Can you take on a benchtop vacuum oven for us? Small materials labs keep asking for one to dry powders and degas potting resin. They load two trays, each 250 x 330 mm, up to 80 mm high and 8 kg full, and they want to watch them while they run. Air, nitrogen and water vapour only, nothing flammable. It should hold any temperature from 50 to 180 °C at 2 mbar, overnight, with nobody there. If the temperature control fails, the heat has to go off and stay off until somebody resets it. Nobody should get burnt on the front of the door, or cut if something breaks.

It lives on a lab bench, so 750 mm deep, 800 wide and 700 high at most with the door shut, counting everything that sticks out, and no more than 85 kg. It plugs into an ordinary 120 V, 60 Hz, 15 A wall socket (NEMA 5-15). The customer's pump stands beside it on rubber vacuum hose, 6.35 mm bore and 12.7 mm outside. Nitrogen comes in 6.35 mm tube from a regulator set as high as 0.3 bar. Someone will forget to turn it off, so the oven mustn't turn into a pressure vessel.

We'd build 600 a year. We're a sheet-metal shop with a small machine room. There's money for one mould, no more, and only two of our people can weld vacuum-tight, so go easy on them. Parts and labour should stay under $2,000, or the big names will undercut us.

---

Two loads rule this oven. One is the atmosphere, 0.101 MPa on every wall once the pump has run. The other is a careless user: nitrogen left on, a hard push on an open door, a control that sticks at night. I take 100 N at the door handle as the hard push.

**Where the service bay goes**

Two trays with handling room lead to a chamber 305 mm square and 457 deep, 42 litres. With 76 mm of insulation on five sides, the question is where valves, thermostats and wiring go. Beside the chamber, in a bay 168 wide, the oven comes to 679 deep, 701 wide and 632 high over everything but cord and hose. Even a 110 mm bay under the chamber would make it 742 high, and the same bay behind it 789 deep. Both break the bench limits, so the bay goes beside.

**A square box that has to stand 1 bar**

A cylinder would carry the pressure with less metal. But one that takes both trays and their runners is some 340 mm in bore, and flat strip heaters would touch it along a line only. I stay square, in 304.

I hold the walls to 110 MPa, because 304 loses much of its yield strength when hot. A plain flat wall needs about 7 mm: 0.5 × 0.101 × (308/7)² = 98 MPa. That wrap weighs 31 kg. A 3 mm wrap with three hoops of 30 x 20 x 2 channel weighs about 17.5 kg. The clear span between hoops is 130 mm, so the wall sees 0.5 × 0.101 × (130/3)² = 95 MPa. The finished oven is 74 kg; the thick wall would push it past 87 and over the limit.

For the welders' sake the wrap is two folded channels, with one seam in the roof and one in the floor instead of four at the corners. Hoops are sawn channel, mitred and only stitched on. The 8 mm front flange is faced and grooved after welding, since welding pulls it out of flat.

**The door that isn't loaded**

Full vacuum puts 0.101 × 337² = 11.5 kN on the window. If the glass were fixed in the door, hinges and latch would be dragged along as the gasket squeezes. So the pane floats: a folded frame carries it on four shoulder screws, with a spring on each. The latch only brings the glass onto a thin silicone lip. Under vacuum the pane travels 2 mm further and sits on a solid land of the same gasket, and the flange takes the load.

An O-ring wanting even 1 N/mm round 1.3 m would ask 1,300 N of the latch. The four springs give 3.6 N/mm × 9.5 mm = 34 N each, 137 N in all.

The same springs answer the forgotten nitrogen. At 0.3 bar a rigid door would hold back 3.4 kN. Here 137 N over 0.337 m square gives way at about 12 mbar. The pane backs 1.5 mm, which leaves the lip only 0.1 mm of press, and the lip leans outward so that gas blows past it.

The pane is 12 mm tempered glass. On the land it sees 0.287 × 0.101 × (320/12)² = 21 MPa. Annealed glass, good for some 7 MPa over years, would have to be 21 mm thick and 7 kg instead of 4.

In front of it, at least 25 mm away, is a 3 mm polycarbonate shield. Seven slots in the door's bottom edge and seven in its top let air rise between the two.

The open door swings 180° and lies on two rubber buffers, 25 mm from the hinge axis. The handle is 421 mm out, so 100 N there puts 842 N on each buffer. The upper hinge bracket, the worse of the two, reaches about 170 MPa, against 235 for S235 at yield. A longer arm would ease that, but the brackets already stand 20 mm past the cabinet's side.

**Getting heat into an empty box**

Heaters inside the chamber would need sealed feedthroughs and would sit in the sample vapour. I clamp four 300 W strips outside, two on each side wall, over 3 mm aluminium spreaders. That is 10 A at 120 V. With the wall at 235 °C the insulation loses roughly 0.06 × 0.94 × 215 / 0.076 = 160 W, so most of the power is there for warming up.

In vacuum the heat crosses mostly by radiation. The shelf rack is therefore anodised aluminium, with its sides 1 mm from the walls, and conducts to the shelves through riveted runners. The side insulation is silicate fibre board, because the strips reach about 320 °C; roof, floor and back are glass wool sewn into glass cloth.

**Leaving it alone overnight**

The $2,000 decides the control: a capillary thermostat instead of an electronic controller with sensor and relay. It gives up accuracy. The knob's scale is a guide, and a dial thermometer on the shelf gives the temperature.

In series with it are a manual-reset limiter, a 343 °C fusible link and a 230 °C limit thermostat. Control bulb, limiter bulb and link each lie on a different heater's spreader, so one dead heater blinds only one of them. The limit thermostat reads the chamber's back.

**Plumbing**

Two brass needle valves with 4 mm seats serve pump and gas. The chamber side opens under the seat, so a shut valve keeps its packing out of the vacuum. The ports are 1/4 in compression unions; one carries a barbed nipple for the pump hose. Lines are soft copper.

**Making and assembling 600 a year**

The cabinet's outer sheets are mild steel, turret punched, folded and powder coated. Stainless and aluminium sheet is laser cut and folded. Unions and valve bonnets are turned from brass, and valve bodies milled. The one mould goes to the gasket, whose lip, land and foot can't be cut from stock; the shield and the fibre boards are routed. Heaters, thermostats, gauge, switch, glass, batts, tube connectors and fasteners are bought.

The base gets its rails, feet and unions first. The chamber, welded and with heaters on, is lowered in and bolted to the rails through two supports with narrow posts. Slots at the rear let it grow about 1 mm. Then come insulation, partition, shell and trim. Valves and controls follow; their sealed bulbs go in through a hatch in the partition, and the capillaries sideways through a slit. Tubes, hinges, gasket, rack, door and panels finish it.

**Check against the brief**

- Trays: met. There is 275 mm between runners for 250, 93 mm under the upper shelf's front edge for 80, and about 350 mm of shelf for 330 once the thermometer stands at the front edge. With an 8 kg tray flush with its front edge and drawn out 250 mm, a shelf sees about 45 MPa, against some 75 at yield for annealed 5052 at 200 °C; the hot pull is to be tested. Nothing stops a shelf from coming right out. That can drop 8 kg of hot tray on somebody, so each shelf needs a stop at 250 mm that only a deliberate release lets it pass.
- View of the trays: met in part, from the front, through a 270 mm square window. There is no lamp inside, and a tray 80 mm high hides much of what it holds: only 13 mm stays open above the lower one. A lamp must be added, and the buyer asked whether the contents must show; if so, the trays must be lower or of glass.
- 50 to 180 °C: to be tested overnight, at both ends. The design aim is 40 to 200 °C. I expect about two hours' warm-up.
- 2 mbar: to be tested, with a leak test on every chamber.
- Heat off until reset: missed when the limiter's own heater is dead, otherwise to be tested, with the overshoot. The limiter latches off, provided the user sets it about 25 °C above the control. If the limiter's own heater is dead and the control sticks as well, the shelves can go far past their setting before something opens. The limiter's bulb must therefore move to the chamber's back, which all four heaters warm, and the 25 °C be found anew there by test, with each heater dead in turn. The model below still lacks this and the other changes in this list, and it can't be released without them.
- Door front and broken glass: to be tested, the front at 180 °C against the touch limits of IEC 61010-1, the glass by breaking a pane under vacuum.
- Size: met, 679 x 701 x 632 mm within 750 x 800 x 700. The cord's bend adds about 37 mm behind, and 99 mm of the width is left for the hose. The open door needs another 425 mm beside the cabinet.
- Mass: met, 74 kg of 85.
- Socket: met, 10 A of the 12 A that a 15 A circuit may carry for hours.
- Hose and tube: met. The barb is 8 mm for the 6.35 mm bore, its clip spans 6 to 16 mm, and the gas port takes 6.35 mm tube.
- Forgotten nitrogen: to be tested at 0.3 bar with the valve wide open.
- One mould: missed. The finned shelf runner needs an extrusion die as well, and there is no money for a second tool. The runner must be folded from aluminium sheet instead, in a section that still carries a drawn-out shelf.
- Welders: met in part. The wrap has only two long seams, but flange, back and three port stubs still need vacuum-tight welds. That makes about 3.5 m an oven; whether two people can weld 600 a year must be worked out from a timed chamber.
- $2,000: not costed; parts and labour must be added up before release. The capillary controls, painted mild steel cabinet and single mould serve it.

design.py (build123d, millimetres) builds the pieces and their assembly, and ends with product, the parts list, where each made piece names the folder of its shop programs. Its other words: bodies: what moves as one, the first standing still; joins: how the copies of a body hold; joints: a tree, each at 0 in the pose drawn; after: joints that move first; holds_by: the pair that keeps a setting, or hand, or load; stops: copies that meet at the end of a range; springs: their two ends; order: each copy with the way it comes from, and how far; show: about six seconds of the product at work; comes_out: pulls right out; bends: pressed aside as the other moves; carries: the load of its use; yearly: how many are made in a year; spec: the ratings, loads, sizes and flows of such a product; tools: tool points with their payload; harnesses: wires and cables with their ends, holds and runs, cut to length; fills: oil, gas, sand, potting or vacuum in a vessel, not drawn. Part 1 of 5:

FILE: design.py
"""Benchtop laboratory vacuum oven: 42 litres, 200 C, 120 V, 1200 W.

The door faces -x and the service side -y. Cabinet sheets are sized from the cabinet's front service corner on the floor,
chamber pieces from the middle of the flange's face, door pieces from the middle of the door's face.
"""
from math import copysign, cos, hypot, radians, sin, sqrt, tan

from build123d import *


# Machined details
PITCH = {4: 0.7, 5: 0.8, 6: 1, 8: 1.25, 10: 1.5}  # ISO 261, coarse
MOUTH, DRILL_ANGLE = 0.4, 118  # chamfer of a tapped or reamed hole; a twist drill's point
REAM_STOCK, REAM_ROOM = 0.2, 1  # a reamed hole is drilled so much smaller, and so much deeper

# Cabinet
SHEET, COVER = 1.2, 1  # shell, base and door; screwed panels
BEND = 2 * SHEET  # outside radius of the cabinet's folds
CAB_D, CAB_W, CAB_H = 577, 635, 553
FOOT_D, FOOT_H = 38, 15
BOTTOM, TOP, MID_Z = FOOT_H, FOOT_H + CAB_H, FOOT_H + CAB_H / 2
FLOOR = BOTTOM + SHEET
SIDE_FLANGE, MITRE_GAP = 63.5, 0.5
LIP = 22
PILOT, CLEAR = 3.3, 5  # holes for the 4.2 tapping screws
CLOSE_HOLE, FREE_HOLE = {5: 5.5, 6: 7, 8: 8.2}, {5: 6, 6: 7.5, 8: 9}  # by thread
STUD_D, STUD_L, SHORT_STUD_L, WELD_STUD_HOLE = 4, 12, 10, 8  # clinched studs; a hole that clears a weld stud's collar
WELD_COLLAR, WELD_COLLAR_T = 1.5, 0.8  # ISO 13918 PT: the collar is so much wider than the thread
WASHER_T, NUT_H = {4: 0.8, 5: 1, 6: 1.6}, {4: 3.2, 5: 4.7, 6: 5.2, 8: 6.8}
CLINCH = {4: (5.4, 7.9, 2), 5: (6.4, 8.7, 2), 6: (8.7, 11, 4)}  # thread: hole, body, height
VENT_W, VENT_L, VENT_PITCH, VENT_ROW_PITCH, VENT_COUNT, VENT_ROWS = 3.4, 19, 9.9, 29, 47, 3
VENT_MIDDLE = (305.5, 86.5)
PANEL_X, PANEL_H = 57, 459
PANEL_SCREW_X, PANEL_SCREW_PITCH, PANEL_SCREW_EDGE = 316, 203, 7
PANEL_SCREWS = [(PANEL_SCREW_X + k * PANEL_SCREW_PITCH, MID_Z + s * (PANEL_H / 2 - PANEL_SCREW_EDGE)) for s in (1, -1) for k in (-1, 0, 1)]
PORT_Z, VENT_PORT_X, VACUUM_PORT_X = 47, 104, 177
PORT_HOLES, PORT_HOLE = [(VENT_PORT_X, PORT_Z), (VACUUM_PORT_X, PORT_Z)], 11.5
PORT_PLATE_W, PORT_PLATE_H, PORT_PLATE_T = 110, 32, 3
SPARE_X, SPARE_Z, SPARE_HOLE, SPARE_HEAD = 277.5, 42, 22.2, 25.4

# Back, base rails and partition
BACK_Z0, BACK_Z1, BACK_FLANGE, BACK_FLANGE_H = 63, TOP - 4, 16, 420
BACK_FACE = CAB_D + COVER
INTAKE_MIDDLE, INTAKE_COUNT, INTAKE_ROWS = (84, 160), 11, 5
EDGE_YS = [CAB_W / 2 + k * 180 for k in (-1.5, -0.5, 0.5, 1.5)]
FRONT_SCREWS = [(y, BOTTOM + 10) for y in (30, 190, 350, 510)]
BACK_TOP_SCREWS = [(y, TOP - 13) for y in EDGE_YS]
BACK_BOTTOM_SCREWS = [(y, BACK_Z0 + 7.5) for y in EDGE_YS]
RETURN_Y, RETURN_ZS = 12, (MID_Z - 110, MID_Z + 110)
RETURN_SCREWS = [(y, z) for y in (RETURN_Y, CAB_W - RETURN_Y) for z in RETURN_ZS]
RAIL_XS, RAIL_L, RAIL_W, RAIL_H, RAIL_BRIM, RAIL_T = (50, CAB_D - 50), 625, 28, 15, 14, 1.5
RAIL_TOP = FLOOR + RAIL_H
FEET = [(x, y) for x in RAIL_XS for y in (50, CAB_W - 50)]
PARTITION_Y, PARTITION_FLANGE, PARTITION_FRONT_H = 168, 25, 480
PARTITION_SCREW_Y = PARTITION_Y - 15
PARTITION_FRONT_SCREWS = [(PARTITION_SCREW_Y, MID_Z + s * 220) for s in (-1, 1)]
PARTITION_BACK_SCREWS = [(PARTITION_SCREW_Y, z) for z in RETURN_ZS]

# Door
DOOR_X, DOOR_T, DOOR_W, DOOR_H, AXIS_Y = -26, 19, 450, 517, 401
DOOR_SLOT_W, DOOR_SLOT_L, DOOR_SLOT_PITCH, DOOR_SLOT_COUNT, DOOR_SLOT_X = 5, 24, 58, 7, 7.5
PIVOT_INSET = 8
PIVOT_X, PIVOT_Y = DOOR_X + PIVOT_INSET, AXIS_Y + DOOR_W / 2 - PIVOT_INSET
HINGE_T, HINGE_W, HINGE_PLAY = 3, 24, 0.5

# Inside of the door, hinges and latch
WINDOW, WINDOW_R = 270, 12
SHIELD_W, SHIELD_H, SHIELD_T, SHIELD_HOLE = 310, 330, 3, 6
SHIELD_STUDS = [(a * 135, b * 152) for a in (-1, 1) for b in (-1, 1)]
POST = 182  # the pane's four shoulder screws, each way from the door's middle
POSTS = [(a * POST, b * POST) for a in (-1, 1) for b in (-1, 1)]
POST_D, POST_L = 6, 20
STILE_L, STILE_W, STILE_H, STILE_INNER, STILE_OUTER = 512, 22, 9.5, 22, 39
PANE, PANE_T, PANE_CORNER, PANE_ARRIS = 368, 12, 30, 1  # side, thickness, width of the cut corners, ground edges
PANE_REACH = PANE / sqrt(2) - PANE_CORNER / 2
PAD_T, PAD_LAP, CLIP_T, CLIP_FOOT, CLIP_STUD = 1.5, 7, 1.5, 25, 17
CARRIER, CARRIER_T, CARRIER_RIM, CARRIER_WINDOW, CARRIER_GUSSET, CARRIER_EYE = 388, 1.5, 10, 336, 32, 7
CLIP_SET = 2  # each clip is set so far in or out, to suit the glass as it comes
SPRING_D, SPRING_WIRE, SPRING_COILS, SPRING_FREE, SPRING_FITTED = 12, 1.2, 4, 23, 13.5
SLEEVE_D, SLEEVE_BORE, SLEEVE_FLANGE, SLEEVE_FLANGE_T = 9, POST_D + 0.2, 13, 1
CARRIER_Z = SLEEVE_FLANGE_T + SPRING_FITTED
CLIP_Z = CARRIER_Z + CARRIER_T
PANE_BACK, PANE_OUT = 1.5, POST_L - CLIP_Z  # the pane's float each way; full vacuum draws it 2 onto the gasket's land, short of the screws' heads
POST_X = DOOR_X + SHEET + STILE_H + WASHER_T[5]
PANE_X = POST_X + CLIP_Z + CLIP_T + PAD_T
BLOCK, BLOCK_L, BLOCK_THREAD, BLOCK_SCREWS = 16, 60, 5, (30, 50)
BLOCK_AT = (BEND + BLOCK / 2 - PIVOT_INSET, PIVOT_INSET - SHEET - BLOCK / 2)  # from the pin's axis
BUSH_BORE, BUSH_D, BUSH_L, BUSH_FLANGE, BUSH_SEAT, BUSH_TIGHT = 5, 8, 5, 1, 9, 0.03
BLOCK_Z = DOOR_H / 2 - SHEET - BUSH_FLANGE  # block and bush lie under the door's flange
PIN_THREAD, PIN_TOP, PIN_JOURNAL_L, PIN_SLOT = 6, 6, 10, (1, 1.5)
HINGE_LEG_W, HINGE_LEG_H, HINGE_SLOT, HINGE_SCREW_DROP, HINGE_SCREW_YS = 66, 45, 8, 17.5, (-48, -13)
DOOR_SWING, BUFFER_D, BUFFER_STUD, BUFFER_AT, HINGE_EAR, HINGE_EAR_R = 180, 20, 6, (25, -21), 37, 10
BUFFER_H = -PIVOT_X - PIVOT_INSET - HINGE_T
BACKING_W, BACKING_H, BACKING_FOOT, BACKING_SCREW = 88, 56, 20, 30
BACKING_Y, BACKING_Z = PIVOT_Y + sum(HINGE_SCREW_YS) / 2, CAB_H / 2 - SHEET
BACKING_HOLES = [(PIVOT_Y + y - BACKING_Y, BACKING_SCREW) for y in HINGE_SCREW_YS]
HINGE_ZS = {1: MID_Z + DOOR_H / 2 + WASHER_T[5] + HINGE_PLAY + HINGE_T, -1: MID_Z - DOOR_H / 2 - WASHER_T[5] - HINGE_T}
HINGE_SCREWS = [(PIVOT_Y + y, MID_Z + s * (BACKING_Z - BACKING_SCREW)) for s in (1, -1) for y in HINGE_SCREW_YS]
LATCH_OFFSET, LATCH_TURN = 204, 90
LATCH_Y = AXIS_Y - LATCH_OFFSET
ROSE_W, ROSE_H, ROSE_T, ROSE_SCREW = 40, 84, 4, 30
HUB_D, HUB_L, HUB_BORE, HUB_RECESS, HUB_SEAT, HUB_SEAT_D = 40, 47, 10, 21, 18.5, 15
WAVE_BORE, WAVE_D, WAVE_T, WAVE_FREE = 10.5, 18, 0.8, 2  # DIN 137 A10
PIVOT_L, WAVE_ROOM = 40, 1.6  # the pivot screw's shoulder, and what it leaves for the washer between hub and head
HUB_BEARING = PIVOT_L - WAVE_ROOM
HUB_X = DOOR_X - ROSE_T
BOLT_AT, BOLT_REACH, LEVER_AT, LEVER_REACH, BOLT_D, LEVER_D = 10, 44, 31, 60, 12, 14
ROD_THREAD, ROD_IN, GRIP_IN, BOLT_SLOT, LEVER_AF, LEVER_FLAT_L = 10, 13, 23, (1.6, 2), 12, 8
GRIP_D, GRIP_NECK, GRIP_L, GRIP_TAPPED = 23, 19, 65, 25
STOP_R, STOP_D, STOP_L, STOP_IN, STOP_HOLE = 12.5, 6, 14, 11, 5.97  # the pin is pressed into a hole reamed 0.235 in
KEEPER_T, KEEPER_Y, KEEPER_H, KEEPER_FOOT, KEEPER_RAMP = 3, AXIS_Y - DOOR_W / 2 - 3, 48, 29, 6
KEEPER_SCREWS = [(PARTITION_SCREW_Y, MID_Z + s * 14) for s in (-1, 1)]

# Chamber, 12 x 12 x 18 in
FLANGE_X, FLANGE, FLANGE_R, FLANGE_T = 24, 345, 27.5, 8
BORE, DEPTH, WALL, WALL_R = 305, 457, 3, 4
HALF = BORE / 2 + WALL
HOOP_XS, HOOP_W, HOOP_H, HOOP_T = (51, 211, 371), 30, 20, 2
BACK_RIB_L, BACK_RIB_Z = 290, 52
STUB_X, STUB_L, STUB_D, STUB_HEAD, STUB_NECK, STUB_SPIGOT, STUB_BORE = 422, 86, 19, 24, 16, 14, 8
STUB_ZS = {"vent": -120, "vacuum": 0, "gauge": 120}
GROOVE_INSET, GROOVE_W, GROOVE_DEPTH = 3.5, 6, 5  # in the flange's face, from its rim
GASKET_WALL, GASKET_LAND, GASKET_LAND_W, GASKET_FOOT, GASKET_PINCH = 2.5, 6.5, 9.5, 3.8, 0.8
SKIRT_W, SKIRT_TIP, SKIRT_PRESS = 8, 1.2, 0.5  # the gasket's skirt: past the flange's rim, thickness, and how far the trim bends it
GASKET_LIP, LIP_INSET, LIP_ROOT, LIP_TIP, LIP_LEAN = 8.9, 4, 3.6, 1.6, 35  # free height, root from the flange's rim, widths, angle
TRIM, TRIM_T, TRIM_DEPTH, TRIM_LIP, TRIM_GAP = 399, 0.8, 28, 17, 3
SKIRT_Z = FLANGE_X + TRIM_T - TRIM_DEPTH - SKIRT_PRESS
TRIM_SCREWS = [p for a in (-1, 1) for b in (-1, 1) for p in ((a * 209, b * 110), (b * 110, a * 209))]
SUPPORT_T, SUPPORT_Y, SUPPORT_STUD_Y, SUPPORT_BOLT_Y, SUPPORT_POST = 2, 148, 133, 165, 30
SUPPORT_XS, SUPPORT_EDGE, SUPPORT_SLOT = (HOOP_XS[0], HOOP_XS[-1]), 10, 11
WOOL, WOOL_X, WOOL_STEP, HEATER_ROOM, LEAD_CHANNEL, CUT_OUT_CHANNEL = 76, -13, 12, 28, 30, 104
TRIM_ROOM, SCREW_ROOM = TRIM / 2 + 1 - HALF, 10
BOARD_REACH = CAB_H / 2 - SIDE_FLANGE - 1  # from the chamber's axis to just short of the cabinet's side flanges
RACK_X, RACK_L, RACK_W, RACK_H, RACK_T, RACK_R, RACK_STOP, RACK_STOP_Z = 20, 390, 303, 240, 2, 3, 28, 20
RACK_TAIL, RACK_TAIL_W, RACK_POST_X, RACK_POST_L, RACK_LIFT = 44, 280, 365, 88, 5
RACK_POST_Z = BORE - RACK_LIFT - RACK_POST_L / 2
CLEAT_L, CLEAT_W, CLEAT_T, CLEAT_X, CLEAT_Y = 9, 20, 3, 15, 120
RUNNER_X, RUNNER_L, RUNNER_W, RUNNER_H, RUNNER_T = RACK_X + 4, 375, 12, 16, 1.5
SHELF_L, SHELF_W, SHELF_H, SHELF_T, SHELF_ZS, SHELF_PULL = 384, 294, 12, 2, (-90, 30), 380
SHELF_END_W, SHELF_NOSE, SHELF_RAMP, SHELF_GRIP = 268, 22, (10, 5), 25
RUNNER_MITRE, RUNNER_FIN = 45, 12
RUNNER_ZS = [BORE / 2 + z + RUNNER_H / 2 - RUNNER_T for z in SHELF_ZS]  # over the rack's underside
RIVET_D, RIVET_HOLE, RIVET_HEAD = 3, 3.1, 5.6
RUNNER_RIVETS = [(k * 100, (RUNNER_H + RUNNER_FIN) / 2) for k in (-1.5, -0.5, 0.5, 1.5)]
RACK_POST_RIVETS = [(RACK_H - RACK_POST_Z - down, 0) for down in (7, 21)]
RACK_RIVETS = [*[(RUNNER_X - RACK_X + RUNNER_L / 2 + u, z + v) for z in RUNNER_ZS for u, v in RUNNER_RIVETS], *[(RACK_POST_X, RACK_POST_Z + u) for u, _ in RACK_POST_RIVETS]]
SHELF_X = RACK_X + RACK_L - RACK_T - SHELF_L / 2

# Heating
HEATER_XS, HEATER_Z, HEATER_W, HEATER_L, HEATER_T = (131, 291), -16, 51, 241, 8
HEATER_POSTS, HEATER_POST_D, HEATER_POST_H, HEATER_SCREW, HEATER_SCREW_L = [(-10, -129), (10, -129)], 11, 15.5, 5, 12
BACK_NUT_H, CONE_WASHER_D, CONE_WASHER_T = 2.5, 11, 1.2  # each lug is clamped between two nuts under a DIN 6796 washer, with no ceramic in the joint
SPREADER_W, SPREADER_H, SPREADER_T, SPREADER_HOLE = 120, 290, 3, 9
BRACE_W, BRACE_L, BRACE_H, BRACE_T = 55, 200, 14, 2
BRACE_STUDS = [(0, k * 75) for k in (-1, 0, 1)]
# No two sensors share a heater, so one open heater blinds only one: the control's bulb lies on the near front spreader, the safety limiter's
# on the near rear one, and the link on the far rear one. The limit thermostat reads the chamber's back, which all four heaters warm.
CONTROL_C, LIMITER_C, LINK_C, LIMIT_C = 260, 290, 343, 230
BULB_D, BULB_L, BULB_AT = 6, 66, (-33, 40)
SADDLE_L, SADDLE_T, SADDLE_R, SADDLE_PINCH, SADDLE_SQUEEZE, SADDLE_STUDS = 54, 0.5, 2, 0.2, 0.4, [(-18, 16), (18, 16)]
LIMIT_AT, LIMIT_STUDS, LIMIT_FOOT, LIMIT_TAB_REACH, LIMIT_TAB_Z = (0, -105), [(-10, 18), (10, 18)], 1, 17, 11.4
SENSOR_HOLES = [(BULB_AT[0] - v, BULB_AT[1] + u) for u, v in SADDLE_STUDS]
HOOP_ROOM = 4  # the side insulation hangs on the hoops' tops; below them its grooves leave room for welding tolerance and heat
BOARD_POCKETS = {  # in the side insulation: middles, width, height, corner radius, depth
    "hoop grooves": ([(x, -HOOP_ROOM / 2) for x in HOOP_XS], HOOP_W + 7, 2 * (HALF + HOOP_H) + HOOP_ROOM, 3.5, HOOP_H),
    "lead channels": ([(x, -HALF) for x in HEATER_XS], LEAD_CHANNEL, 2 * WOOL, 7, HEATER_ROOM),
}
CUT_OUT_POCKET = ([(HEATER_XS[1], -HALF)], CUT_OUT_CHANNEL, 2 * WOOL, 7, HEATER_ROOM)
ACCESS_W, ACCESS_H, ACCESS_R = SPREADER_W + 6, SPREADER_H + 4, 9  # a window through the side insulation at each heater
ACCESS_PLAY, ACCESS_T, TERMINAL_ROOM = 1, 50, 10  # the block that fills it
BOARD_WINDOWS = ([(x, 0) for x in HEATER_XS], ACCESS_W, ACCESS_H, ACCESS_R)
BOARD_PAD, BOARD_PAD_T = 30, 3
BOARD_PADS = [(FLANGE_X + x, CAB_W, MID_Z + s * ACCESS_H / 2) for x in HEATER_XS for s in (-1, 1)]
HATCH_X, HATCH_W, HATCH_H = FLANGE_X + sum(HEATER_XS) / 2, HEATER_XS[1] - HEATER_XS[0] + ACCESS_W + 2, ACCESS_H + 2  # in the partition
HATCH_COVER_W, HATCH_COVER_H = HATCH_W + 6, HATCH_H + 34
HATCH_STUDS = [(HATCH_X + a * 100, MID_Z + b * (HATCH_H / 2 + 9)) for a, b in ((-1, 1), (1, 1), (0, -1))]
CAPILLARY_X, CAPILLARY_Z, CAPILLARY_SLOT, CAPILLARY_SLIT = 50, 105, 16, 4  # the slot in the board and the slit in the partition are open to the windows
BOARD_HOLE, BOARD_HOLES = 22, [*[(STUB_X, z) for z in STUB_ZS.values()], (CAPILLARY_X, CAPILLARY_Z)]

# Plumbing: 1/4 in soft copper tube, into which the brass ferrules bite; 7/16-20 compression ends, 1/4 NPT (ASME B1.20.1) sealed with tape.
# Valves and fittings are brass: they lie outside the insulation and see only rough vacuum.
TUBE_D, TUBE_WALL, TUBE_R, FITTING_BORE = 6.35, 0.8, 14.3, 4.8
COMP_D, COMP_PITCH, COMP_DRILL, COMP_AF, COMP_BORE, COMP_CONE, COMP_CONE_L = 11.11, 1.27, 9.9, 14.29, 6.5, 8.6, 2.4
COMP_SOCKET, COMP_LAP, COMP_TAPPED, FERRULE_BAND = 7.5, 6, 1, 3  # from a fitting's nose: the tube's stop, the nut's mouth, its thread's end, its cone
NPT_D, NPT_PITCH, NPT_DRILL, NPT_IN, NPT_TAPPED, NPT_DRILLED = 13.7, 1.411, 11.1, 10, 12.5, 15
NPT_TAPER = 1 / 16
NPT_END = round(NPT_D - NPT_TAPPED * NPT_TAPER, 1)  # a taper thread is drawn plain, at the major diameter of its small end
UNION_AF, UNION_HEX, UNION_OUT = 17, 8.5, 19.5
PORT_NUT_L, PORT_NUT_HEX, PORT_NUT_TAIL = 20.5, 14, 12.5
NIPPLE_NUT_L, NIPPLE_NUT_HEX, NIPPLE_NUT_TAIL, NIPPLE_NUT_BORE = 17.5, 11.5, 10, 8.2
NIPPLE_D, NIPPLE_L, NIPPLE_BORE, NIPPLE_COLLAR, NIPPLE_PILOT, BARB_L, BARB_ROOT, HOSE_CLIP_W = 8, 15, 4.5, 9.6, 6, 5, 7.2, 8
NIPPLE_Z = NIPPLE_NUT_L - COMP_LAP
BARB_Z = NIPPLE_Z + NIPPLE_L - BARB_L
BARB_GROOVE = [(NIPPLE_D, NIPPLE_Z), (BARB_ROOT, NIPPLE_Z + 0.5), (BARB_ROOT, BARB_Z)]
GAUGE_AT, GAUGE_TURN, GAUGE_D, GAUGE_T, GAUGE_RISE, GAUGE_SWEEP = (309, 144), 36, 51, 24, 38, 270
BOSS_D, BOSS_T = 28, 4
BOSS_AF = 24  # spanner flats
BOSS_THREAD, BOSS_PITCH, BOSS_L, UNION_IN, CONNECTOR_L, ELBOW_DROP, ELBOW_L, TUBE_LOOP = 20, 1.5, 24, 24, 18, 13, 20, 24

# Needle valves, from the body's top face
VALVE_L, VALVE_W, VALVE_H, VALVE_PORT_Z, VALVE_SEAT_Z, VALVE_SEAT, VALVE_LIFT = 52, 25, 30, -19, -18, 4, 4
VALVE_TAPPED, VALVE_DRILLED, VALVE_ROOM, VALVE_THROAT, VALVE_PASSAGE, VALVE_PASSAGE_OFFSET = 9.5, 11.5, 8, 25, 4, 3.4
BONNET_THREAD, BONNET_PITCH, BONNET_AF, BONNET_BORE = 16, 1, 22, 6.1
BONNET_TIP, BONNET_RING, BONNET_SEAT, BONNET_TAPPED, BACKSEAT_Z, BONNET_TOP = -8, 1, 7, 8.5, 10, 22
STEM_THREAD, STEM_PITCH, STEM_D, STEM_TOP, STEM_CONE, STEM_FLAT, STEM_FLAT_L = 10, 1, 6, 39.5, 20, 2.5, 9
STEM_THREAD_ZS, STEM_COLLAR, STEM_COLLAR_Z, SHAFT_PLAY = (-9, 3), 8.6, BACKSEAT_Z - VALVE_LIFT, 0.04
PACKING_D, PACKING_BORE, PACKING_Z, PACKING_L, FOLLOWER_L = 10, 5.9, 14, 6, 5
PACKING_NUT_AF, PACKING_NUT_BORE, PACKING_NUT_FLOOR, PACKING_NUT_SKIRT, PACKING_NUT_TAPPED = 19, 6.5, 3, 10, 8.5
HANDLE_Z, HANDLE_SPAN, HANDLE_HUB, HANDLE_H, HANDLE_SCREW = 29.5, 40, 17, 14, 3.5
HANDLE_ARM_W, HANDLE_ARM_T, HANDLE_CROTCH, HANDLE_EDGE, SET_SCREW = 10, 7, 6, 2, 4

# Controls and electrics
CONTROL_Y, FASCIA_W, FASCIA_H, FASCIA_T = 84, 112, 480, 1.5
FASCIA_SCREWS = [(CONTROL_Y + a * 46, MID_Z + b * 230) for a in (-1, 1) for b in (-1, 1)]
VALVE_ZS = {"vent": 125, "vacuum": 215}
BONNET_HOLE, SPINDLE_HOLE = BONNET_THREAD + 0.5, 10
TAB_W, SMALL_TAB_W, TAB_T, TAB_L = 6.3, 4.8, 0.8, 9  # quick-connect tabs, IEC 61210; a unit lists its own by pin number
THERMOSTAT_Z, THERMOSTAT_TURN, THERMOSTAT_TICKS, THERMOSTAT_SCREW = 375, 270, 21, 14
THERMOSTAT_DEPTH, THERMOSTAT_TABS = 30, {1: (-8, -14), 2: (8, -14)}
LIMITER_Z, LIMITER_TABS = 295, {1: (-12, -14), 2: (0, -14), 4: (12, -14)}  # common, shut at work, shut when tripped
DIAL_ZS = (THERMOSTAT_Z, LIMITER_Z)
RESET_DROP, RESET_D, RESET_IN, RESET_L, RESET_TRAVEL = 32, 6, 10, 21, 2.5  # the limiter's button, under its spindle
RESET_AT = (CONTROL_Y, LIMITER_Z - RESET_DROP)
KNOB_D, KNOB_SKIRT, KNOB_SKIRT_T, KNOB_H, KNOB_BORE_L, KNOB_SCREW, KNOB_X = 25, 44, 3, 22, 16, 10, -FASCIA_T - 5
POINTER_L, POINTER_W, POINTER_DEPTH = 5, 1.5, 0.5
ENGRAVED = 0.3
SWITCH_AT, SWITCH_W, SWITCH_H, SWITCH_TILT = (CONTROL_Y + 22, 470), 22, 30, 12
SWITCH_DEPTH, SWITCH_TABS = 20, {1: (-5.5, -6), 2: (-5.5, 6), 4: (5.5, -6), 5: (5.5, 6)}
LAMP_AT, LAMP_D, LAMP_DEPTH, LAMP_TABS = (CONTROL_Y - 24, SWITCH_AT[1]), 12.7, 27, {1: (0, -3.5), 2: (0, 3.5)}
TRIP_LAMP_AT = (LAMP_AT[0], 435)
GLAND_AT, GLAND_D = (124, 46), 16
FUSE_AT, FUSE_D, FUSE_DEPTH, FUSE_TABS = (50, GLAND_AT[1]), 12, 36, {1: (-3.5, 0), 2: (3.5, 0)}
CARTRIDGE_D, CARTRIDGE_L, CARTRIDGE_Z, CAP_THREAD, CAP_ZS = 6.3, 32, -27, 9, (-4, 3)
STRIP_AT, STRIP_POLES, STRIP_PITCH, STRIP_H, STRIP_T, STRIP_SCREW = (497, 240), 12, 10, 24, 20, 68
STRIP_POCKET = (STRIP_AT[0] - STRIP_SCREW - FLANGE_X, -HALF - WOOL, STRIP_AT[1] - MID_Z)  # where its front screw meets the insulation
JUMPERS, JUMPER_PIN, JUMPER_IN = {"neutral": (1, 4), "live": (5, 9)}, 2.5, 8  # first and last pole that each joins
EARTH_AT, LUG_T = (410, 90), 1.2
EARTH_STUDS = [EARTH_AT, (120, 100), (360, 200), (320, 115)]  # in the base: for the cord, the shell, the chamber and the partition
SHELL_EARTH, CHAMBER_EARTH, PARTITION_EARTH = (100, 85), (450, 48), (420, 60)
LEAD_X = HATCH_X
LEAD_HOLE, CAPILLARY_HOLE = (LEAD_X, 52), (FLANGE_X + CAPILLARY_X, MID_Z + CAPILLARY_Z)
GROMMET_BORE, GROMMET_HOLE, GROMMET_D = 16, 20, 25
CAPILLARY_D, CAPILLARY_R, CAPILLARY_LOOP, CAPSULE_AT = 1.5, 10, 22, (7, 36)  # the capsule: above the spindle, behind the panel
CAPILLARY_APART = 4  # the limiter's lies so far behind and above the control's in the grommet
LOW_RUN, HIGH_RUN = 100, 490  # the bundles pass under and over the hatch
PARTITION_TIES = {"under": (487, 157, 90), "low rear": (425, LOW_RUN, 0), "low front": (305, LOW_RUN, 0), "cord": (540, 157, 90),
                  "over": (514, 335, 90), "riser": (514, 440, 90), "rear": (450, HIGH_RUN, 0), "middle": (325, HIGH_RUN, 0), "front": (200, HIGH_RUN, 0)}
BRIDGE_L, BRIDGE_W, BRIDGE_H = 20, 5, 3
BASE_TIES = {"near": (LEAD_X, 280, 90), "middle": (LEAD_X, 400, 90), "far": (LEAD_X, 520, 90), "link": (390, 520, 90), "limit": (370, 345, 0)}

# Mains cord and plug
CORD_D = 9.3
PLUG_AT, PLUG_TURN, PLUG_L, PLUG_W, PLUG_H = (461, 287), 112, 44, 29, 28

X, Y, Z = Vector(1, 0, 0), Vector(0, 1, 0), Vector(0, 0, 1)
CUT = Mode.SUBTRACT
ON_FLOOR = (Align.CENTER, Align.CENTER, Align.MIN)


def at_x(x):
    """The plane across x; its sketch axes are y and z."""
    return Plane.YZ.offset(x)


def at_y(y):
    """The plane across y; its sketch axes are x and z."""
    return Plane.XZ.offset(-y)


def at_z(z):
    return Plane.XY.offset(z)


def facing(point, way, across=None):
    """The place of a piece whose own z points that way."""
    return Location(Plane(point, x_dir=across or (Y if abs(way.X) > 0.9 else X), z_dir=way))


def folded(plane, line, t=SHEET, r=None):
    """Section of a sheet with square folds of inside radius r: one face follows the line, the metal lies to its left."""
    r, face = r or t, [Vector(p) for p in line]
    lefts = [Z.cross(b - a).normalized() for a, b in zip(face, face[1:])]
    back = [face[0] + lefts[0] * t, *(p + (a + b) * t for p, a, b in zip(face[1:], lefts, lefts[1:])), face[-1] + lefts[-1] * t]
    with BuildSketch(plane) as section:
        Polygon(*face, *reversed(back), align=None)
        for k, (a, b) in enumerate(zip(lefts, lefts[1:]), 1):
            outside, inside = (face[k], back[k]) if a.cross(b).Z > 0 else (back[k], face[k])
            fillet(section.vertices().sort_by_distance(inside)[0], r)
            fillet(section.vertices().sort_by_distance(outside)[0], r + t)
    return section.sketch


def trough(plane, u0, u1, v0, v1, t=SHEET, r=None):
    """Section of a U, sized outside: its web lies at v0 from u0 to u1, its legs end at v1."""
    line = [(u0, v1), (u0, v0), (u1, v0), (u1, v1)]
    return folded(plane, line if v1 > v0 else line[::-1], t, r)


def outline(plane, corners):
    """A polygon; a corner with a third number is rounded to that radius."""
    with BuildSketch(plane) as sketch:
        Polygon(*[c[:2] for c in corners], align=None)
        for u, v, r in (c for c in corners if len(c) == 3):
            fillet(sketch.vertices().sort_by_distance((u, v, 0))[0], r)
    return sketch.sketch


def turned(*corners):
    """Half section of a round piece, from (diameter, z) corners."""
    return outline(Plane.XZ, [(c[0] / 2, *c[1:]) for c in corners])


def patch(plane, u0, u1, v0, v1):
    return rectangles(plane, [((u0 + u1) / 2, (v0 + v1) / 2)], abs(u1 - u0), abs(v1 - v0))


def rectangles(plane, places, w, h, r=0):
    with BuildSketch(plane) as sketch:
        with Locations(*places):
            RectangleRounded(w, h, r) if r else Rectangle(w, h)
    return sketch.sketch


def circles(plane, places, d):
    with BuildSketch(plane) as sketch:
        with Locations(*places):
            Circle(d / 2)
    return sketch.sketch


def slots(plane, places, length, width, turn=0):
    with BuildSketch(plane) as sketch:
        with Locations(*places):
            SlotOverall(length, width, rotation=turn)
    return sketch.sketch


def vents(plane, middle, count, rows):
    with BuildSketch(plane) as sketch:
        with Locations(middle), GridLocations(VENT_PITCH, VENT_ROW_PITCH, count, rows):
            SlotOverall(VENT_L, VENT_W, rotation=90)
    return sketch.sketch


def tie_slots(plane, ties):
    """A pair of slots for each cable tie, from its place and the bundle's direction in degrees."""
    with BuildSketch(plane) as sketch:
        with Locations(*[Location((u, v), turn) for u, v, turn in ties.values()]), GridLocations(0, 10, 1, 2):
            SlotOverall(7, 3)
    return sketch.sketch


def hexagon(plane, flats):
    with BuildSketch(plane) as sketch:
        RegularPolygon(flats / 2, 6, major_radius=False)
    return sketch.sketch


def hex_rim(flats, z0, z1):
    """Corners of the turned blank from which a hexagon keeps its 30 degree chamfers."""
    over = 1.2 * flats
    drop = (over - flats + 0.4) / 2 * tan(radians(30))
    return [(flats - 0.4, z0), (over, z0 + drop), (over, z1 - drop), (flats - 0.4, z1)]


def threaded_end(d, pitch, tip, shoulder):
    """Corners of a male thread, from its chamfered tip to a relief of two pitches at its shoulder."""
    root, way = round(d - 1.4 * pitch, 1), copysign(1, shoulder - tip)
    flank, end = way * (d - root) / 2, shoulder - way * round(2 * pitch, 1)
    return [(root, tip), (d, tip + flank), (d, end), (root, end + flank), (root, shoulder)]


def drill_point(d):
    """The length of a twist drill's cone."""
    return d / 2 / tan(radians(DRILL_ANGLE / 2))


def ticks(plane, radius, sweep_angle, count, length, width):
    """A scale about the plane's origin, even about its second axis; every fifth tick is longer."""
    with BuildSketch(plane) as sketch:
        for k in range(count):
            with PolarLocations(radius, 1, 90 + sweep_angle * (k / (count - 1) - 0.5)):
                Rectangle(length * (1.7 if k % 5 == 0 else 1), width, align=(Align.MAX, Align.CENTER))
    return sketch.sketch


def holes(plane, places, d, depth=4):
    """Holes square to a plane in the piece being built, that deep to each side."""
    with Locations(plane), Locations(*places):
        Hole(d / 2, depth)


def drilled_hole(mouth, d, depth):
    """A blind hole that ends in the drill's point; the mouth's z points out of the piece."""
    with Locations(mouth):
        Hole(d / 2, depth)
        with Locations((0, 0, -depth - drill_point(d))):
            Cone(0, d / 2, drill_point(d), align=ON_FLOOR, mode=CUT)


def chamfered_hole(mouth, d, depth):
    with Locations(mouth):
        CounterSinkHole(d / 2, d / 2 + MOUTH, depth, 90)


def reamed_hole(mouth, d, depth):
    drilled_hole(mouth, round(d - REAM_STOCK, 1), depth + REAM_ROOM)
    chamfered_hole(mouth, d, depth)


MIDDLE = [(0, 0)]


# ---------------------------------------------------------------- cabinet

def make_shell():
    """Top and front in one sheet, with side flanges that meet in mitres."""
    edge, gap = BEND + MITRE_GAP, MITRE_GAP
    with BuildPart() as part:
        extrude(trough(at_x(edge), 0, CAB_W, TOP, TOP - SIDE_FLANGE), CAB_D - BEND - edge, X)
        extrude(outline(at_y(0), [(gap, TOP), (gap, TOP - SIDE_FLANGE), (gap + SIDE_FLANGE, TOP - SIDE_FLANGE)]), CAB_W, Y, mode=CUT)
        with BuildPart():
            extrude(folded(at_z(BOTTOM + edge), [(SIDE_FLANGE, CAB_W), (0, CAB_W), (0, 0), (SIDE_FLANGE, 0)]), CAB_H - 2 * edge, Z)
            for z, way in ((TOP - gap, -1), (BOTTOM + gap, 1)):
                extrude(outline(at_y(0), [(0, z), (SIDE_FLANGE, z), (SIDE_FLANGE, z + way * SIDE_FLANGE)]), CAB_W, Y, mode=CUT)
        extrude(folded(at_y(BEND), [(CAB_D, TOP - LIP), (CAB_D, TOP), (0, TOP), (0, BOTTOM + edge)]), CAB_W - 2 * BEND, Y)
        for y in (0, CAB_W - SHEET):
            extrude(patch(at_y(y), CAB_D - BEND, CAB_D, TOP - SIDE_FLANGE, TOP - edge), SHEET, Y)
            holes(at_y(y), PANEL_SCREWS[:3], PILOT)
        extrude(vents(at_z(TOP), VENT_MIDDLE, VENT_COUNT, VENT_ROWS), SHEET, -Z, mode=CUT)
        holes(at_z(TOP), [GAUGE_AT], BOSS_THREAD + 0.5)
        # The front's openings
        extrude(rectangles(at_x(0), [(AXIS_Y, MID_Z)], TRIM + 2, TRIM + 2), SHEET, X, mode=CUT)
        extrude(rectangles(at_x(0), [SWITCH_AT], SWITCH_W + 6, SWITCH_H + 6, 2), SHEET, X, mode=CUT)
        holes(at_x(0), [LAMP_AT, TRIP_LAMP_AT], LAMP_D + 8)
        holes(at_x(0), [(CONTROL_Y, z) for z in VALVE_ZS.values()], BONNET_HOLE)
        holes(at_x(0), [RESET_AT, *[(CONTROL_Y, z) for z in DIAL_ZS]], SPINDLE_HOLE)
        holes(at_x(0), [(CONTROL_Y + s * THERMOSTAT_SCREW, z) for z in DIAL_ZS for s in (-1, 1)] + FRONT_SCREWS + PARTITION_FRONT_SCREWS, CLEAR)
        holes(at_x(0), [(AXIS_Y + y, MID_Z + z) for y, z in TRIM_SCREWS], PILOT)
        holes(at_x(0), FASCIA_SCREWS, CLINCH[4][0])
        holes(at_x(0), HINGE_SCREWS + KEEPER_SCREWS, CLINCH[5][0])
        holes(at_x(0), [SHELL_EARTH], STUD_D)
        holes(at_x(CAB_D), BACK_TOP_SCREWS, PILOT)
    return part.part


def make_base():
    """Floor pan; its side rails meet the shell's front flanges in mitres."""
    start, rail = SHEET + BEND, BOTTOM + SIDE_FLANGE
    with BuildPart() as part:
        extrude(trough(at_x(start), 0, CAB_W, BOTTOM, rail), CAB_D - BEND - start, X)
        extrude(outline(at_y(0), [(MITRE_GAP, BOTTOM), (MITRE_GAP + SIDE_FLANGE, rail), (MITRE_GAP, rail)]), CAB_W, Y, mode=CUT)
        extrude(folded(at_y(BEND), [(SHEET, BOTTOM + LIP), (SHEET, BOTTOM), (CAB_D, BOTTOM), (CAB_D, rail)]), CAB_W - 2 * BEND, Y)
        extrude(patch(at_x(0), BACKING_Y - BACKING_W / 2 - 2, CAB_W, BOTTOM, BOTTOM + LIP), start, X, mode=CUT)  # room for the hinge's backing
        for y in (0, CAB_W - SHEET):
            extrude(patch(at_y(y), CAB_D - BEND, CAB_D, BOTTOM + BEND + MITRE_GAP, rail), SHEET, Y)
            holes(at_y(y), PANEL_SCREWS[3:], PILOT)
        holes(at_y(0), PORT_HOLES, PORT_HOLE)
        holes(at_y(0), [(SPARE_X, SPARE_Z)], SPARE_HOLE)
        # Holes in the floor and the end flanges
        holes(at_x(SHEET), FRONT_SCREWS, PILOT)
        holes(at_x(CAB_D), BACK_BOTTOM_SCREWS, PILOT)
        holes(at_x(CAB_D), [GLAND_AT], GLAND_D + 0.3)
        holes(at_x(CAB_D), [FUSE_AT], FUSE_D + 0.3)
        holes(at_z(BOTTOM), FEET, CLINCH[6][0])
        holes(at_z(BOTTOM), EARTH_STUDS, STUD_D)
        extrude(tie_slots(at_z(BOTTOM), BASE_TIES), SHEET, Z, mode=CUT)
    return part.part


def make_base_rail():
    """Hat section that carries the chamber's weight out to the feet."""
    half, brim = RAIL_W / 2 - RAIL_T, RAIL_W / 2 + RAIL_BRIM
    under = RAIL_H - RAIL_T
    with BuildPart() as part:
        extrude(folded(at_y(0), [(-brim, 0), (-half, 0), (-half, under), (half, under), (half, 0), (brim, 0)], RAIL_T), RAIL_L / 2, both=True)
        holes(at_z(RAIL_H), [(0, AXIS_Y - CAB_W / 2 + s * SUPPORT_BOLT_Y) for s in (-1, 1)], CLINCH[6][0])
        holes(at_z(RAIL_H), [(0, PARTITION_SCREW_Y - CAB_W / 2)], PILOT)
    return part.part


def make_service_panel():
    """Lies on the side flanges and wraps round the back."""
    end = BACK_FACE + COVER
    with BuildPart() as part:
        extrude(folded(at_z(MID_Z), [(PANEL_X, -COVER), (end, -COVER), (end, LIP)], COVER), PANEL_H / 2, both=True)
        holes(at_y(0), PANEL_SCREWS, CLEAR)
        holes(at_x(end), RETURN_SCREWS[:2], CLEAR)
    return part.part


def make_far_panel():
    with BuildPart() as part:
        add(make_service_panel())
        mirror(about=at_y(CAB_W / 2), mode=Mode.REPLACE)
    return part.part


def make_back_panel():
    """Its low slots let in the air that leaves the service bay through the top."""
    y0, y1, tip = 0, CAB_W, BACK_FACE - BACK_FLANGE
    with BuildPart() as part:
        extrude(folded(at_z(MID_Z), [(tip, y0), (BACK_FACE, y0), (BACK_FACE, y1), (tip, y1)], COVER), BACK_FLANGE_H / 2, both=True)
        extrude(patch(at_x(CAB_D), y0 + 3 * COVER, y1 - 3 * COVER, BACK_Z0, BACK_Z1), COVER, X)
        extrude(vents(at_x(CAB_D), INTAKE_MIDDLE, INTAKE_COUNT, INTAKE_ROWS), COVER, X, mode=CUT)
        holes(at_x(CAB_D), BACK_TOP_SCREWS + BACK_BOTTOM_SCREWS + PARTITION_BACK_SCREWS, CLEAR)
        holes(at_x(CAB_D), RETURN_SCREWS, CLINCH[4][0])
    return part.part


def tie_bridges(plane, ties):
    """Lances a bridge for each cable tie out of the sheet that lies on the plane."""
    arch = [(-BRIDGE_L / 2, 0), (BRIDGE_H - BRIDGE_L / 2, BRIDGE_H), (BRIDGE_L / 2 - BRIDGE_H, BRIDGE_H), (BRIDGE_L / 2, 0)]
    with BuildPart() as bridge:
        extrude(outline(at_y(0), [*arch, *[(u, v + COVER) for u, v in reversed(arch)]]), BRIDGE_W / 2, both=True)
    with Locations(plane), Locations(*[Location((u, v), turn) for u, v, turn in ties.values()]):
        Box(BRIDGE_L, BRIDGE_W, COVER, align=ON_FLOOR, mode=CUT)
        add(bridge)


def make_partition():
    """Wall between the insulation and the service bay; its top flange props the shell, and its hatch leads to the near heaters and the two bulbs."""
    web, tip, under = PARTITION_Y + COVER, PARTITION_Y - PARTITION_FLANGE, TOP - SHEET - COVER
    start, (x, z) = SHEET + 3 * COVER, CAPILLARY_HOLE
    with BuildPart() as part:
        extrude(folded(at_x(start), [(tip, RAIL_TOP), (web, RAIL_TOP), (web, under), (web + LIP, under)], COVER), CAB_D - 3 * COVER - start, X)
        extrude(folded(at_z(MID_Z), [(LIP, web), (SHEET, web), (SHEET, tip)], COVER), PARTITION_FRONT_H / 2, both=True)
        extrude(folded(at_z(MID_Z), [(CAB_D, tip), (CAB_D, web), (CAB_D - LIP, web)], COVER), BACK_FLANGE_H / 2, both=True)
        holes(at_y(web), [(FLANGE_X + STUB_X, MID_Z + z) for z in STUB_ZS.values()], STUB_D + 6)
        holes(at_y(web), [LEAD_HOLE, CAPILLARY_HOLE], GROMMET_HOLE)
        extrude(rectangles(at_y(web), [(HATCH_X, MID_Z)], HATCH_W, HATCH_H, GROMMET_HOLE / 2), COVER, mode=CUT)
        extrude(patch(at_y(web), x, HATCH_X, z - CAPILLARY_SLIT / 2, z + CAPILLARY_SLIT / 2), COVER, mode=CUT)
        holes(at_y(web), HATCH_STUDS + [PARTITION_EARTH], STUD_D)
        holes(at_y(web), [(STRIP_AT[0] + s * STRIP_SCREW, STRIP_AT[1]) for s in (-1, 1)], PILOT)
        holes(at_x(SHEET), PARTITION_FRONT_SCREWS, PILOT)
        holes(at_x(SHEET), KEEPER_SCREWS, CLINCH[5][0])
        holes(at_x(CAB_D), PARTITION_BACK_SCREWS, CLINCH[4][0])
        holes(at_z(RAIL_TOP), [(x, PARTITION_SCREW_Y) for x in RAIL_XS], CLEAR)
        tie_bridges(at_y(web), PARTITION_TIES)
    return part.part


def make_hatch_cover():
    """Hangs on three studs of the partition. No wire is fixed to it or crosses it."""
    face = at_y(PARTITION_Y)
    with BuildPart() as part:
        extrude(rectangles(face, [(HATCH_X, MID_Z)], HATCH_COVER_W, HATCH_COVER_H), COVER)
        holes(face, HATCH_STUDS, CLEAR)
    return part.part


def make_port_plate():
    """Backs the base's side rail, so that a knock on a port doesn't dent it."""
    with BuildPart() as part:
        extrude(rectangles(at_y(SHEET), [((VENT_PORT_X + VACUUM_PORT_X) / 2, PORT_Z)], PORT_PLATE_W, PORT_PLATE_H, 4), PORT_PLATE_T, Y)
        holes(at_y(SHEET), PORT_HOLES, PORT_HOLE + 0.5)
    return part.part


def flange_outline(z, out):
    """The chamber flange's outline, so much further out."""
    return rectangles(at_z(z), MIDDLE, FLANGE + 2 * out, FLANGE + 2 * out, FLANGE_R + out)


def make_front_trim():
    """Stainless recess round the chamber's mouth; it touches no hot metal. Its lips lie on z = 0."""
    wall, rim, flat = TRIM / 2, TRIM / 2 + TRIM_LIP, TRIM / 2 - 2 * TRIM_T
    root, corner = wall + TRIM_T + MITRE_GAP, wall - TRIM_T - 0.15
    hat = [(-rim, 0), (-wall, 0), (-wall, -TRIM_DEPTH), (wall, -TRIM_DEPTH), (wall, 0), (rim, 0)]
    with BuildPart() as part:
        for plane in (at_x(0), at_y(0)):
            extrude(folded(plane, hat, TRIM_T), flat, both=True)
            for side in (-wall, wall - TRIM_T):  # the walls close the corners
                extrude(patch(plane.offset(side), -corner, corner, 2 * TRIM_T + MITRE_GAP - TRIM_DEPTH, -TRIM_T - MITRE_GAP), TRIM_T)
        with BuildSketch():
            with PolarLocations(0, 4):
                Polygon((root, MITRE_GAP - root), (rim, MITRE_GAP - rim), (rim, rim - MITRE_GAP), (root, root - MITRE_GAP), align=None)
        extrude(amount=TRIM_T)
        extrude(flange_outline(-TRIM_DEPTH, TRIM_GAP), TRIM_T, Z, mode=CUT)
        holes(at_z(0), TRIM_SCREWS, CLEAR)
    return part.part


def make_fascia():
    """Control plate, with the scales of thermostat and limiter engraved. It lies on z = 0, its own x to the user's right."""
    def spot(y, z):
        return CONTROL_Y - y, z - MID_Z
    dials = [z - MID_Z for z in DIAL_ZS]
    with BuildPart() as part:
        extrude(rectangles(at_z(0), MIDDLE, FASCIA_W, FASCIA_H, 5), FASCIA_T)
        extrude(rectangles(at_z(0), [spot(*SWITCH_AT)], SWITCH_W + 0.2, SWITCH_H + 0.2), FASCIA_T, mode=CUT)
        holes(at_z(0), [spot(*LAMP_AT), spot(*TRIP_LAMP_AT)], LAMP_D + 0.1)
        holes(at_z(0), [spot(CONTROL_Y, z) for z in VALVE_ZS.values()], BONNET_HOLE)
        holes(at_z(0), [spot(*RESET_AT), *[(0, dial) for dial in dials]], SPINDLE_HOLE)
        holes(at_z(0), [spot(*p) for p in FASCIA_SCREWS] + [(s * THERMOSTAT_SCREW, dial) for dial in dials for s in (-1, 1)], CLEAR)
        for dial in dials:
            extrude(ticks(Plane((0, dial, FASCIA_T)), KNOB_SKIRT / 2 + 9, THERMOSTAT_TURN, THERMOSTAT_TICKS, 4, 0.6), ENGRAVED, -Z, mode=CUT)
    return part.part


def make_foot():
    with BuildPart() as part:
        revolve(turned((0, -FOOT_H), (FOOT_D - 6, -FOOT_H, 2), (FOOT_D, 0), (6, 0), (6, 10), (0, 10)))
    return part.part


def make_hole_plug():
    neck, barb = SPARE_HOLE - 0.1, SPARE_HOLE + 1
    with BuildPart() as part:
        revolve(turned((0, 0), (neck - 2, 0), (neck - 2, -8), (neck - 0.6, -8), (barb, -SHEET - 0.6), (barb, -SHEET), (neck, -SHEET), (neck, 0),
                       (SPARE_HEAD, 0), (SPARE_HEAD, 1.6, 1.2), (0, 1.6)))
        for size in ((3, SPARE_HEAD), (SPARE_HEAD, 3)):
            extrude(rectangles(at_z(0), MIDDLE, *size), 8, -Z, mode=CUT)
    return part.part


def make_grommet():
    with BuildPart() as part:
        revolve(turned((GROMMET_BORE, -2), (GROMMET_D, -2, 1), (GROMMET_D, 0), (GROMMET_HOLE, 0), (GROMMET_HOLE, COVER), (GROMMET_HOLE + 1.6, COVER),
                       (GROMMET_HOLE - 1, COVER + 2), (GROMMET_BORE, COVER + 2)))
    return part.part

# ---------------------------------------------------------------- chamber

def make_chamber_port_half():
    """The chamber's wrap is two channels, seam welded along roof and floor."""
    with BuildPart() as part:
        extrude(folded(at_x(FLANGE_T), [(0, HALF), (-HALF, HALF), (-HALF, -HALF), (0, -HALF)], WALL, WALL_R), DEPTH - FLANGE_T, X)
        holes(at_y(-HALF), [(STUB_X, z) for z in STUB_ZS.values()], STUB_SPIGOT + 0.3)
    return part.part


def make_chamber_plain_half():
    with BuildPart() as part:
        extrude(folded(at_x(FLANGE_T), [(0, -HALF), (HALF, -HALF), (HALF, HALF), (0, HALF)], WALL, WALL_R), DEPTH - FLANGE_T, X)
    return part.part


def make_chamber_back():
    with BuildPart() as part:
        extrude(rectangles(at_z(0), MIDDLE, 2 * HALF, 2 * HALF, WALL_R + WALL), WALL)
    return part.part


def make_chamber_flange():
    """Its front, at z = 0, is faced and grooved for the gasket after welding, so that the pane bears evenly."""
    with BuildPart() as part:
        with BuildSketch():
            RectangleRounded(FLANGE, FLANGE, FLANGE_R)
            RectangleRounded(BORE, BORE, WALL_R, mode=CUT)
        extrude(amount=FLANGE_T)
        extrude(flange_outline(0, -GROOVE_INSET) - flange_outline(0, -GROOVE_INSET - GROOVE_W), GROOVE_DEPTH, Z, mode=CUT)
    return part.part


def channel(w, h, wall):
    """Section across x of a stock channel that lies on its back."""
    with BuildSketch(at_x(0)) as sketch:
        Rectangle(w, h, align=(Align.CENTER, Align.MIN))
        with Locations((0, wall)):
            Rectangle(w - 2 * wall, h, align=(Align.CENTER, Align.MIN), mode=CUT)
    return sketch.sketch


def make_hoop_channel():
    """Four of these, mitred, make one stiffening hoop; the chamber's round corners leave it vented."""
    with BuildPart() as part:
        extrude(channel(HOOP_W, HOOP_H, HOOP_T), HALF + HOOP_H, both=True)
        extrude(outline(at_y(0), [(-HALF - HOOP_H, 0), (HALF + HOOP_H, 0), (HALF, HOOP_H), (-HALF, HOOP_H)]), HOOP_W, both=True, mode=Mode.INTERSECT)
    return part.part


def make_back_rib():
    with BuildPart() as part:
        extrude(channel(HOOP_W, HOOP_H, HOOP_T), BACK_RIB_L / 2, both=True)
    return part.part


def make_port_stub():
    """Reaches through the insulation; its spigot is welded from inside the chamber, its head takes a 1/4 NPT fitting."""
    head = STUB_L - STUB_HEAD
    with BuildPart() as part:
        revolve(turned((STUB_BORE, MOUTH - WALL), (STUB_BORE + 2 * MOUTH, -WALL), (STUB_SPIGOT - 0.6, -WALL), (STUB_SPIGOT, 0.3 - WALL), (STUB_SPIGOT, 0), (STUB_NECK, 0),
                       (STUB_NECK, head - 5), (STUB_D, head), (STUB_D, STUB_L - 0.5), (STUB_D - 1, STUB_L), (STUB_BORE, STUB_L)))
        drilled_hole(at_z(STUB_L), NPT_DRILL, NPT_DRILLED)
        chamfered_hole(at_z(STUB_L), NPT_END, NPT_TAPPED)
    return part.part


def make_door_gasket():
    """Drawn as moulded. Its foot is pressed into the flange's groove, which holds it to size when hot; its land takes the pane under vacuum.

    The lip leans outward: the springs bend it easily, the atmosphere presses it onto the glass, and overpressure blows past it.
    The skirt lies on the trim, clear of its cut edge, and shuts the gap to the insulation. Fingers lift it to peel the gasket out.
    """
    rim, w, lead_in = FLANGE / 2, GASKET_WALL, GASKET_PINCH
    inner, root = BORE / 2 + w, rim - LIP_INSET
    land, tip = inner + GASKET_LAND_W, root + (GASKET_LIP - w) * tan(radians(LIP_LEAN))
    heel, toe = rim - GROOVE_INSET - GROOVE_W - GASKET_PINCH / 2, rim - GROOVE_INSET + GASKET_PINCH / 2
    foot = [(heel, 0), (heel, lead_in - GASKET_FOOT), (heel + lead_in, -GASKET_FOOT), (toe - lead_in, -GASKET_FOOT), (toe, lead_in - GASKET_FOOT), (toe, 0)]
    skirt = [(rim + 0.5, 0), (rim + SKIRT_W, SKIRT_Z), (rim + SKIRT_W, SKIRT_Z + SKIRT_TIP), (rim, w, 1)]
    lip = [(root + LIP_ROOT / 2, w, 0.5), (tip + LIP_TIP / 2, GASKET_LIP, 0.5), (tip - LIP_TIP / 2, GASKET_LIP, 0.5), (root - LIP_ROOT / 2, w)]
    section = [(inner, 0), *foot, *skirt, *lip, (land + 0.5, w), (land, GASKET_LAND, 1), (inner, GASKET_LAND, 1)]
    with BuildPart() as part:
        with BuildLine() as path:
            FilletPolyline((rim, 0), (rim, rim), (-rim, rim), (-rim, 0), radius=FLANGE_R)
        sweep(outline(at_y(0), section), path.line)
        mirror(about=at_y(0))
    return part.part


def make_far_support():
    """A beam from rail to rail; only two narrow posts reach the hot chamber. The rear slot lets the chamber grow."""
    foot, beam, seat = RAIL_TOP - MID_Z, -HALF - WOOL, -HALF - HOOP_H
    x0, x1 = RAIL_XS[0] - FLANGE_X - RAIL_W / 2, RAIL_XS[1] - FLANGE_X + RAIL_W / 2
    under = seat - SUPPORT_T
    with BuildPart() as part:
        extrude(folded(at_x(x0), [(SUPPORT_STUD_Y - SUPPORT_EDGE, under), (SUPPORT_Y, under), (SUPPORT_Y, foot), (SUPPORT_BOLT_Y + SUPPORT_EDGE, foot)], SUPPORT_T), x1 - x0, X)
        with BuildSketch(at_y(0)):
            Polygon((x0, beam), (x1, beam), (x1, seat), (x0, seat), align=None)
            with Locations(*[(x, seat) for x in SUPPORT_XS]):
                Rectangle(SUPPORT_POST, 2 * WOOL, mode=CUT)
        extrude(amount=HALF, dir=Y, mode=CUT)
        holes(at_z(seat), [(SUPPORT_XS[0], SUPPORT_STUD_Y)], WELD_STUD_HOLE)
        extrude(slots(at_z(seat), [(SUPPORT_XS[1], SUPPORT_STUD_Y)], SUPPORT_SLOT, WELD_STUD_HOLE), SUPPORT_T, -Z, mode=CUT)
        holes(at_z(foot), [(x - FLANGE_X, SUPPORT_BOLT_Y) for x in RAIL_XS], FREE_HOLE[6])
    return part.part


def make_near_support():
    with BuildPart() as part:
        add(make_far_support())
        mirror(about=at_y(0), mode=Mode.REPLACE)
    return part.part


def make_top_insulation():
    """A glass wool batt as it lies, pressed in by the trim and the hoops. Each batt is sewn into glass cloth, so that no cut face sheds fibre."""
    with BuildPart() as part:
        extrude(patch(at_z(HALF), WOOL_X, DEPTH + WALL, -HALF, HALF), WOOL, Z)
        extrude(patch(at_z(HALF), WOOL_X, WOOL_STEP, -HALF, HALF), TRIM_ROOM, Z, mode=CUT)
        extrude(rectangles(at_z(HALF), [(x, 0) for x in HOOP_XS], HOOP_W, 2 * HALF), HOOP_H, Z, mode=CUT)
    return part.part


def make_bottom_insulation():
    with BuildPart() as part:
        add(make_top_insulation())
        mirror(about=at_z(0), mode=Mode.REPLACE)
        extrude(rectangles(at_z(-HALF), [(x, s * HALF) for x in SUPPORT_XS for s in (-1, 1)], SUPPORT_POST + 2, 70), WOOL, -Z, mode=CUT)
    return part.part
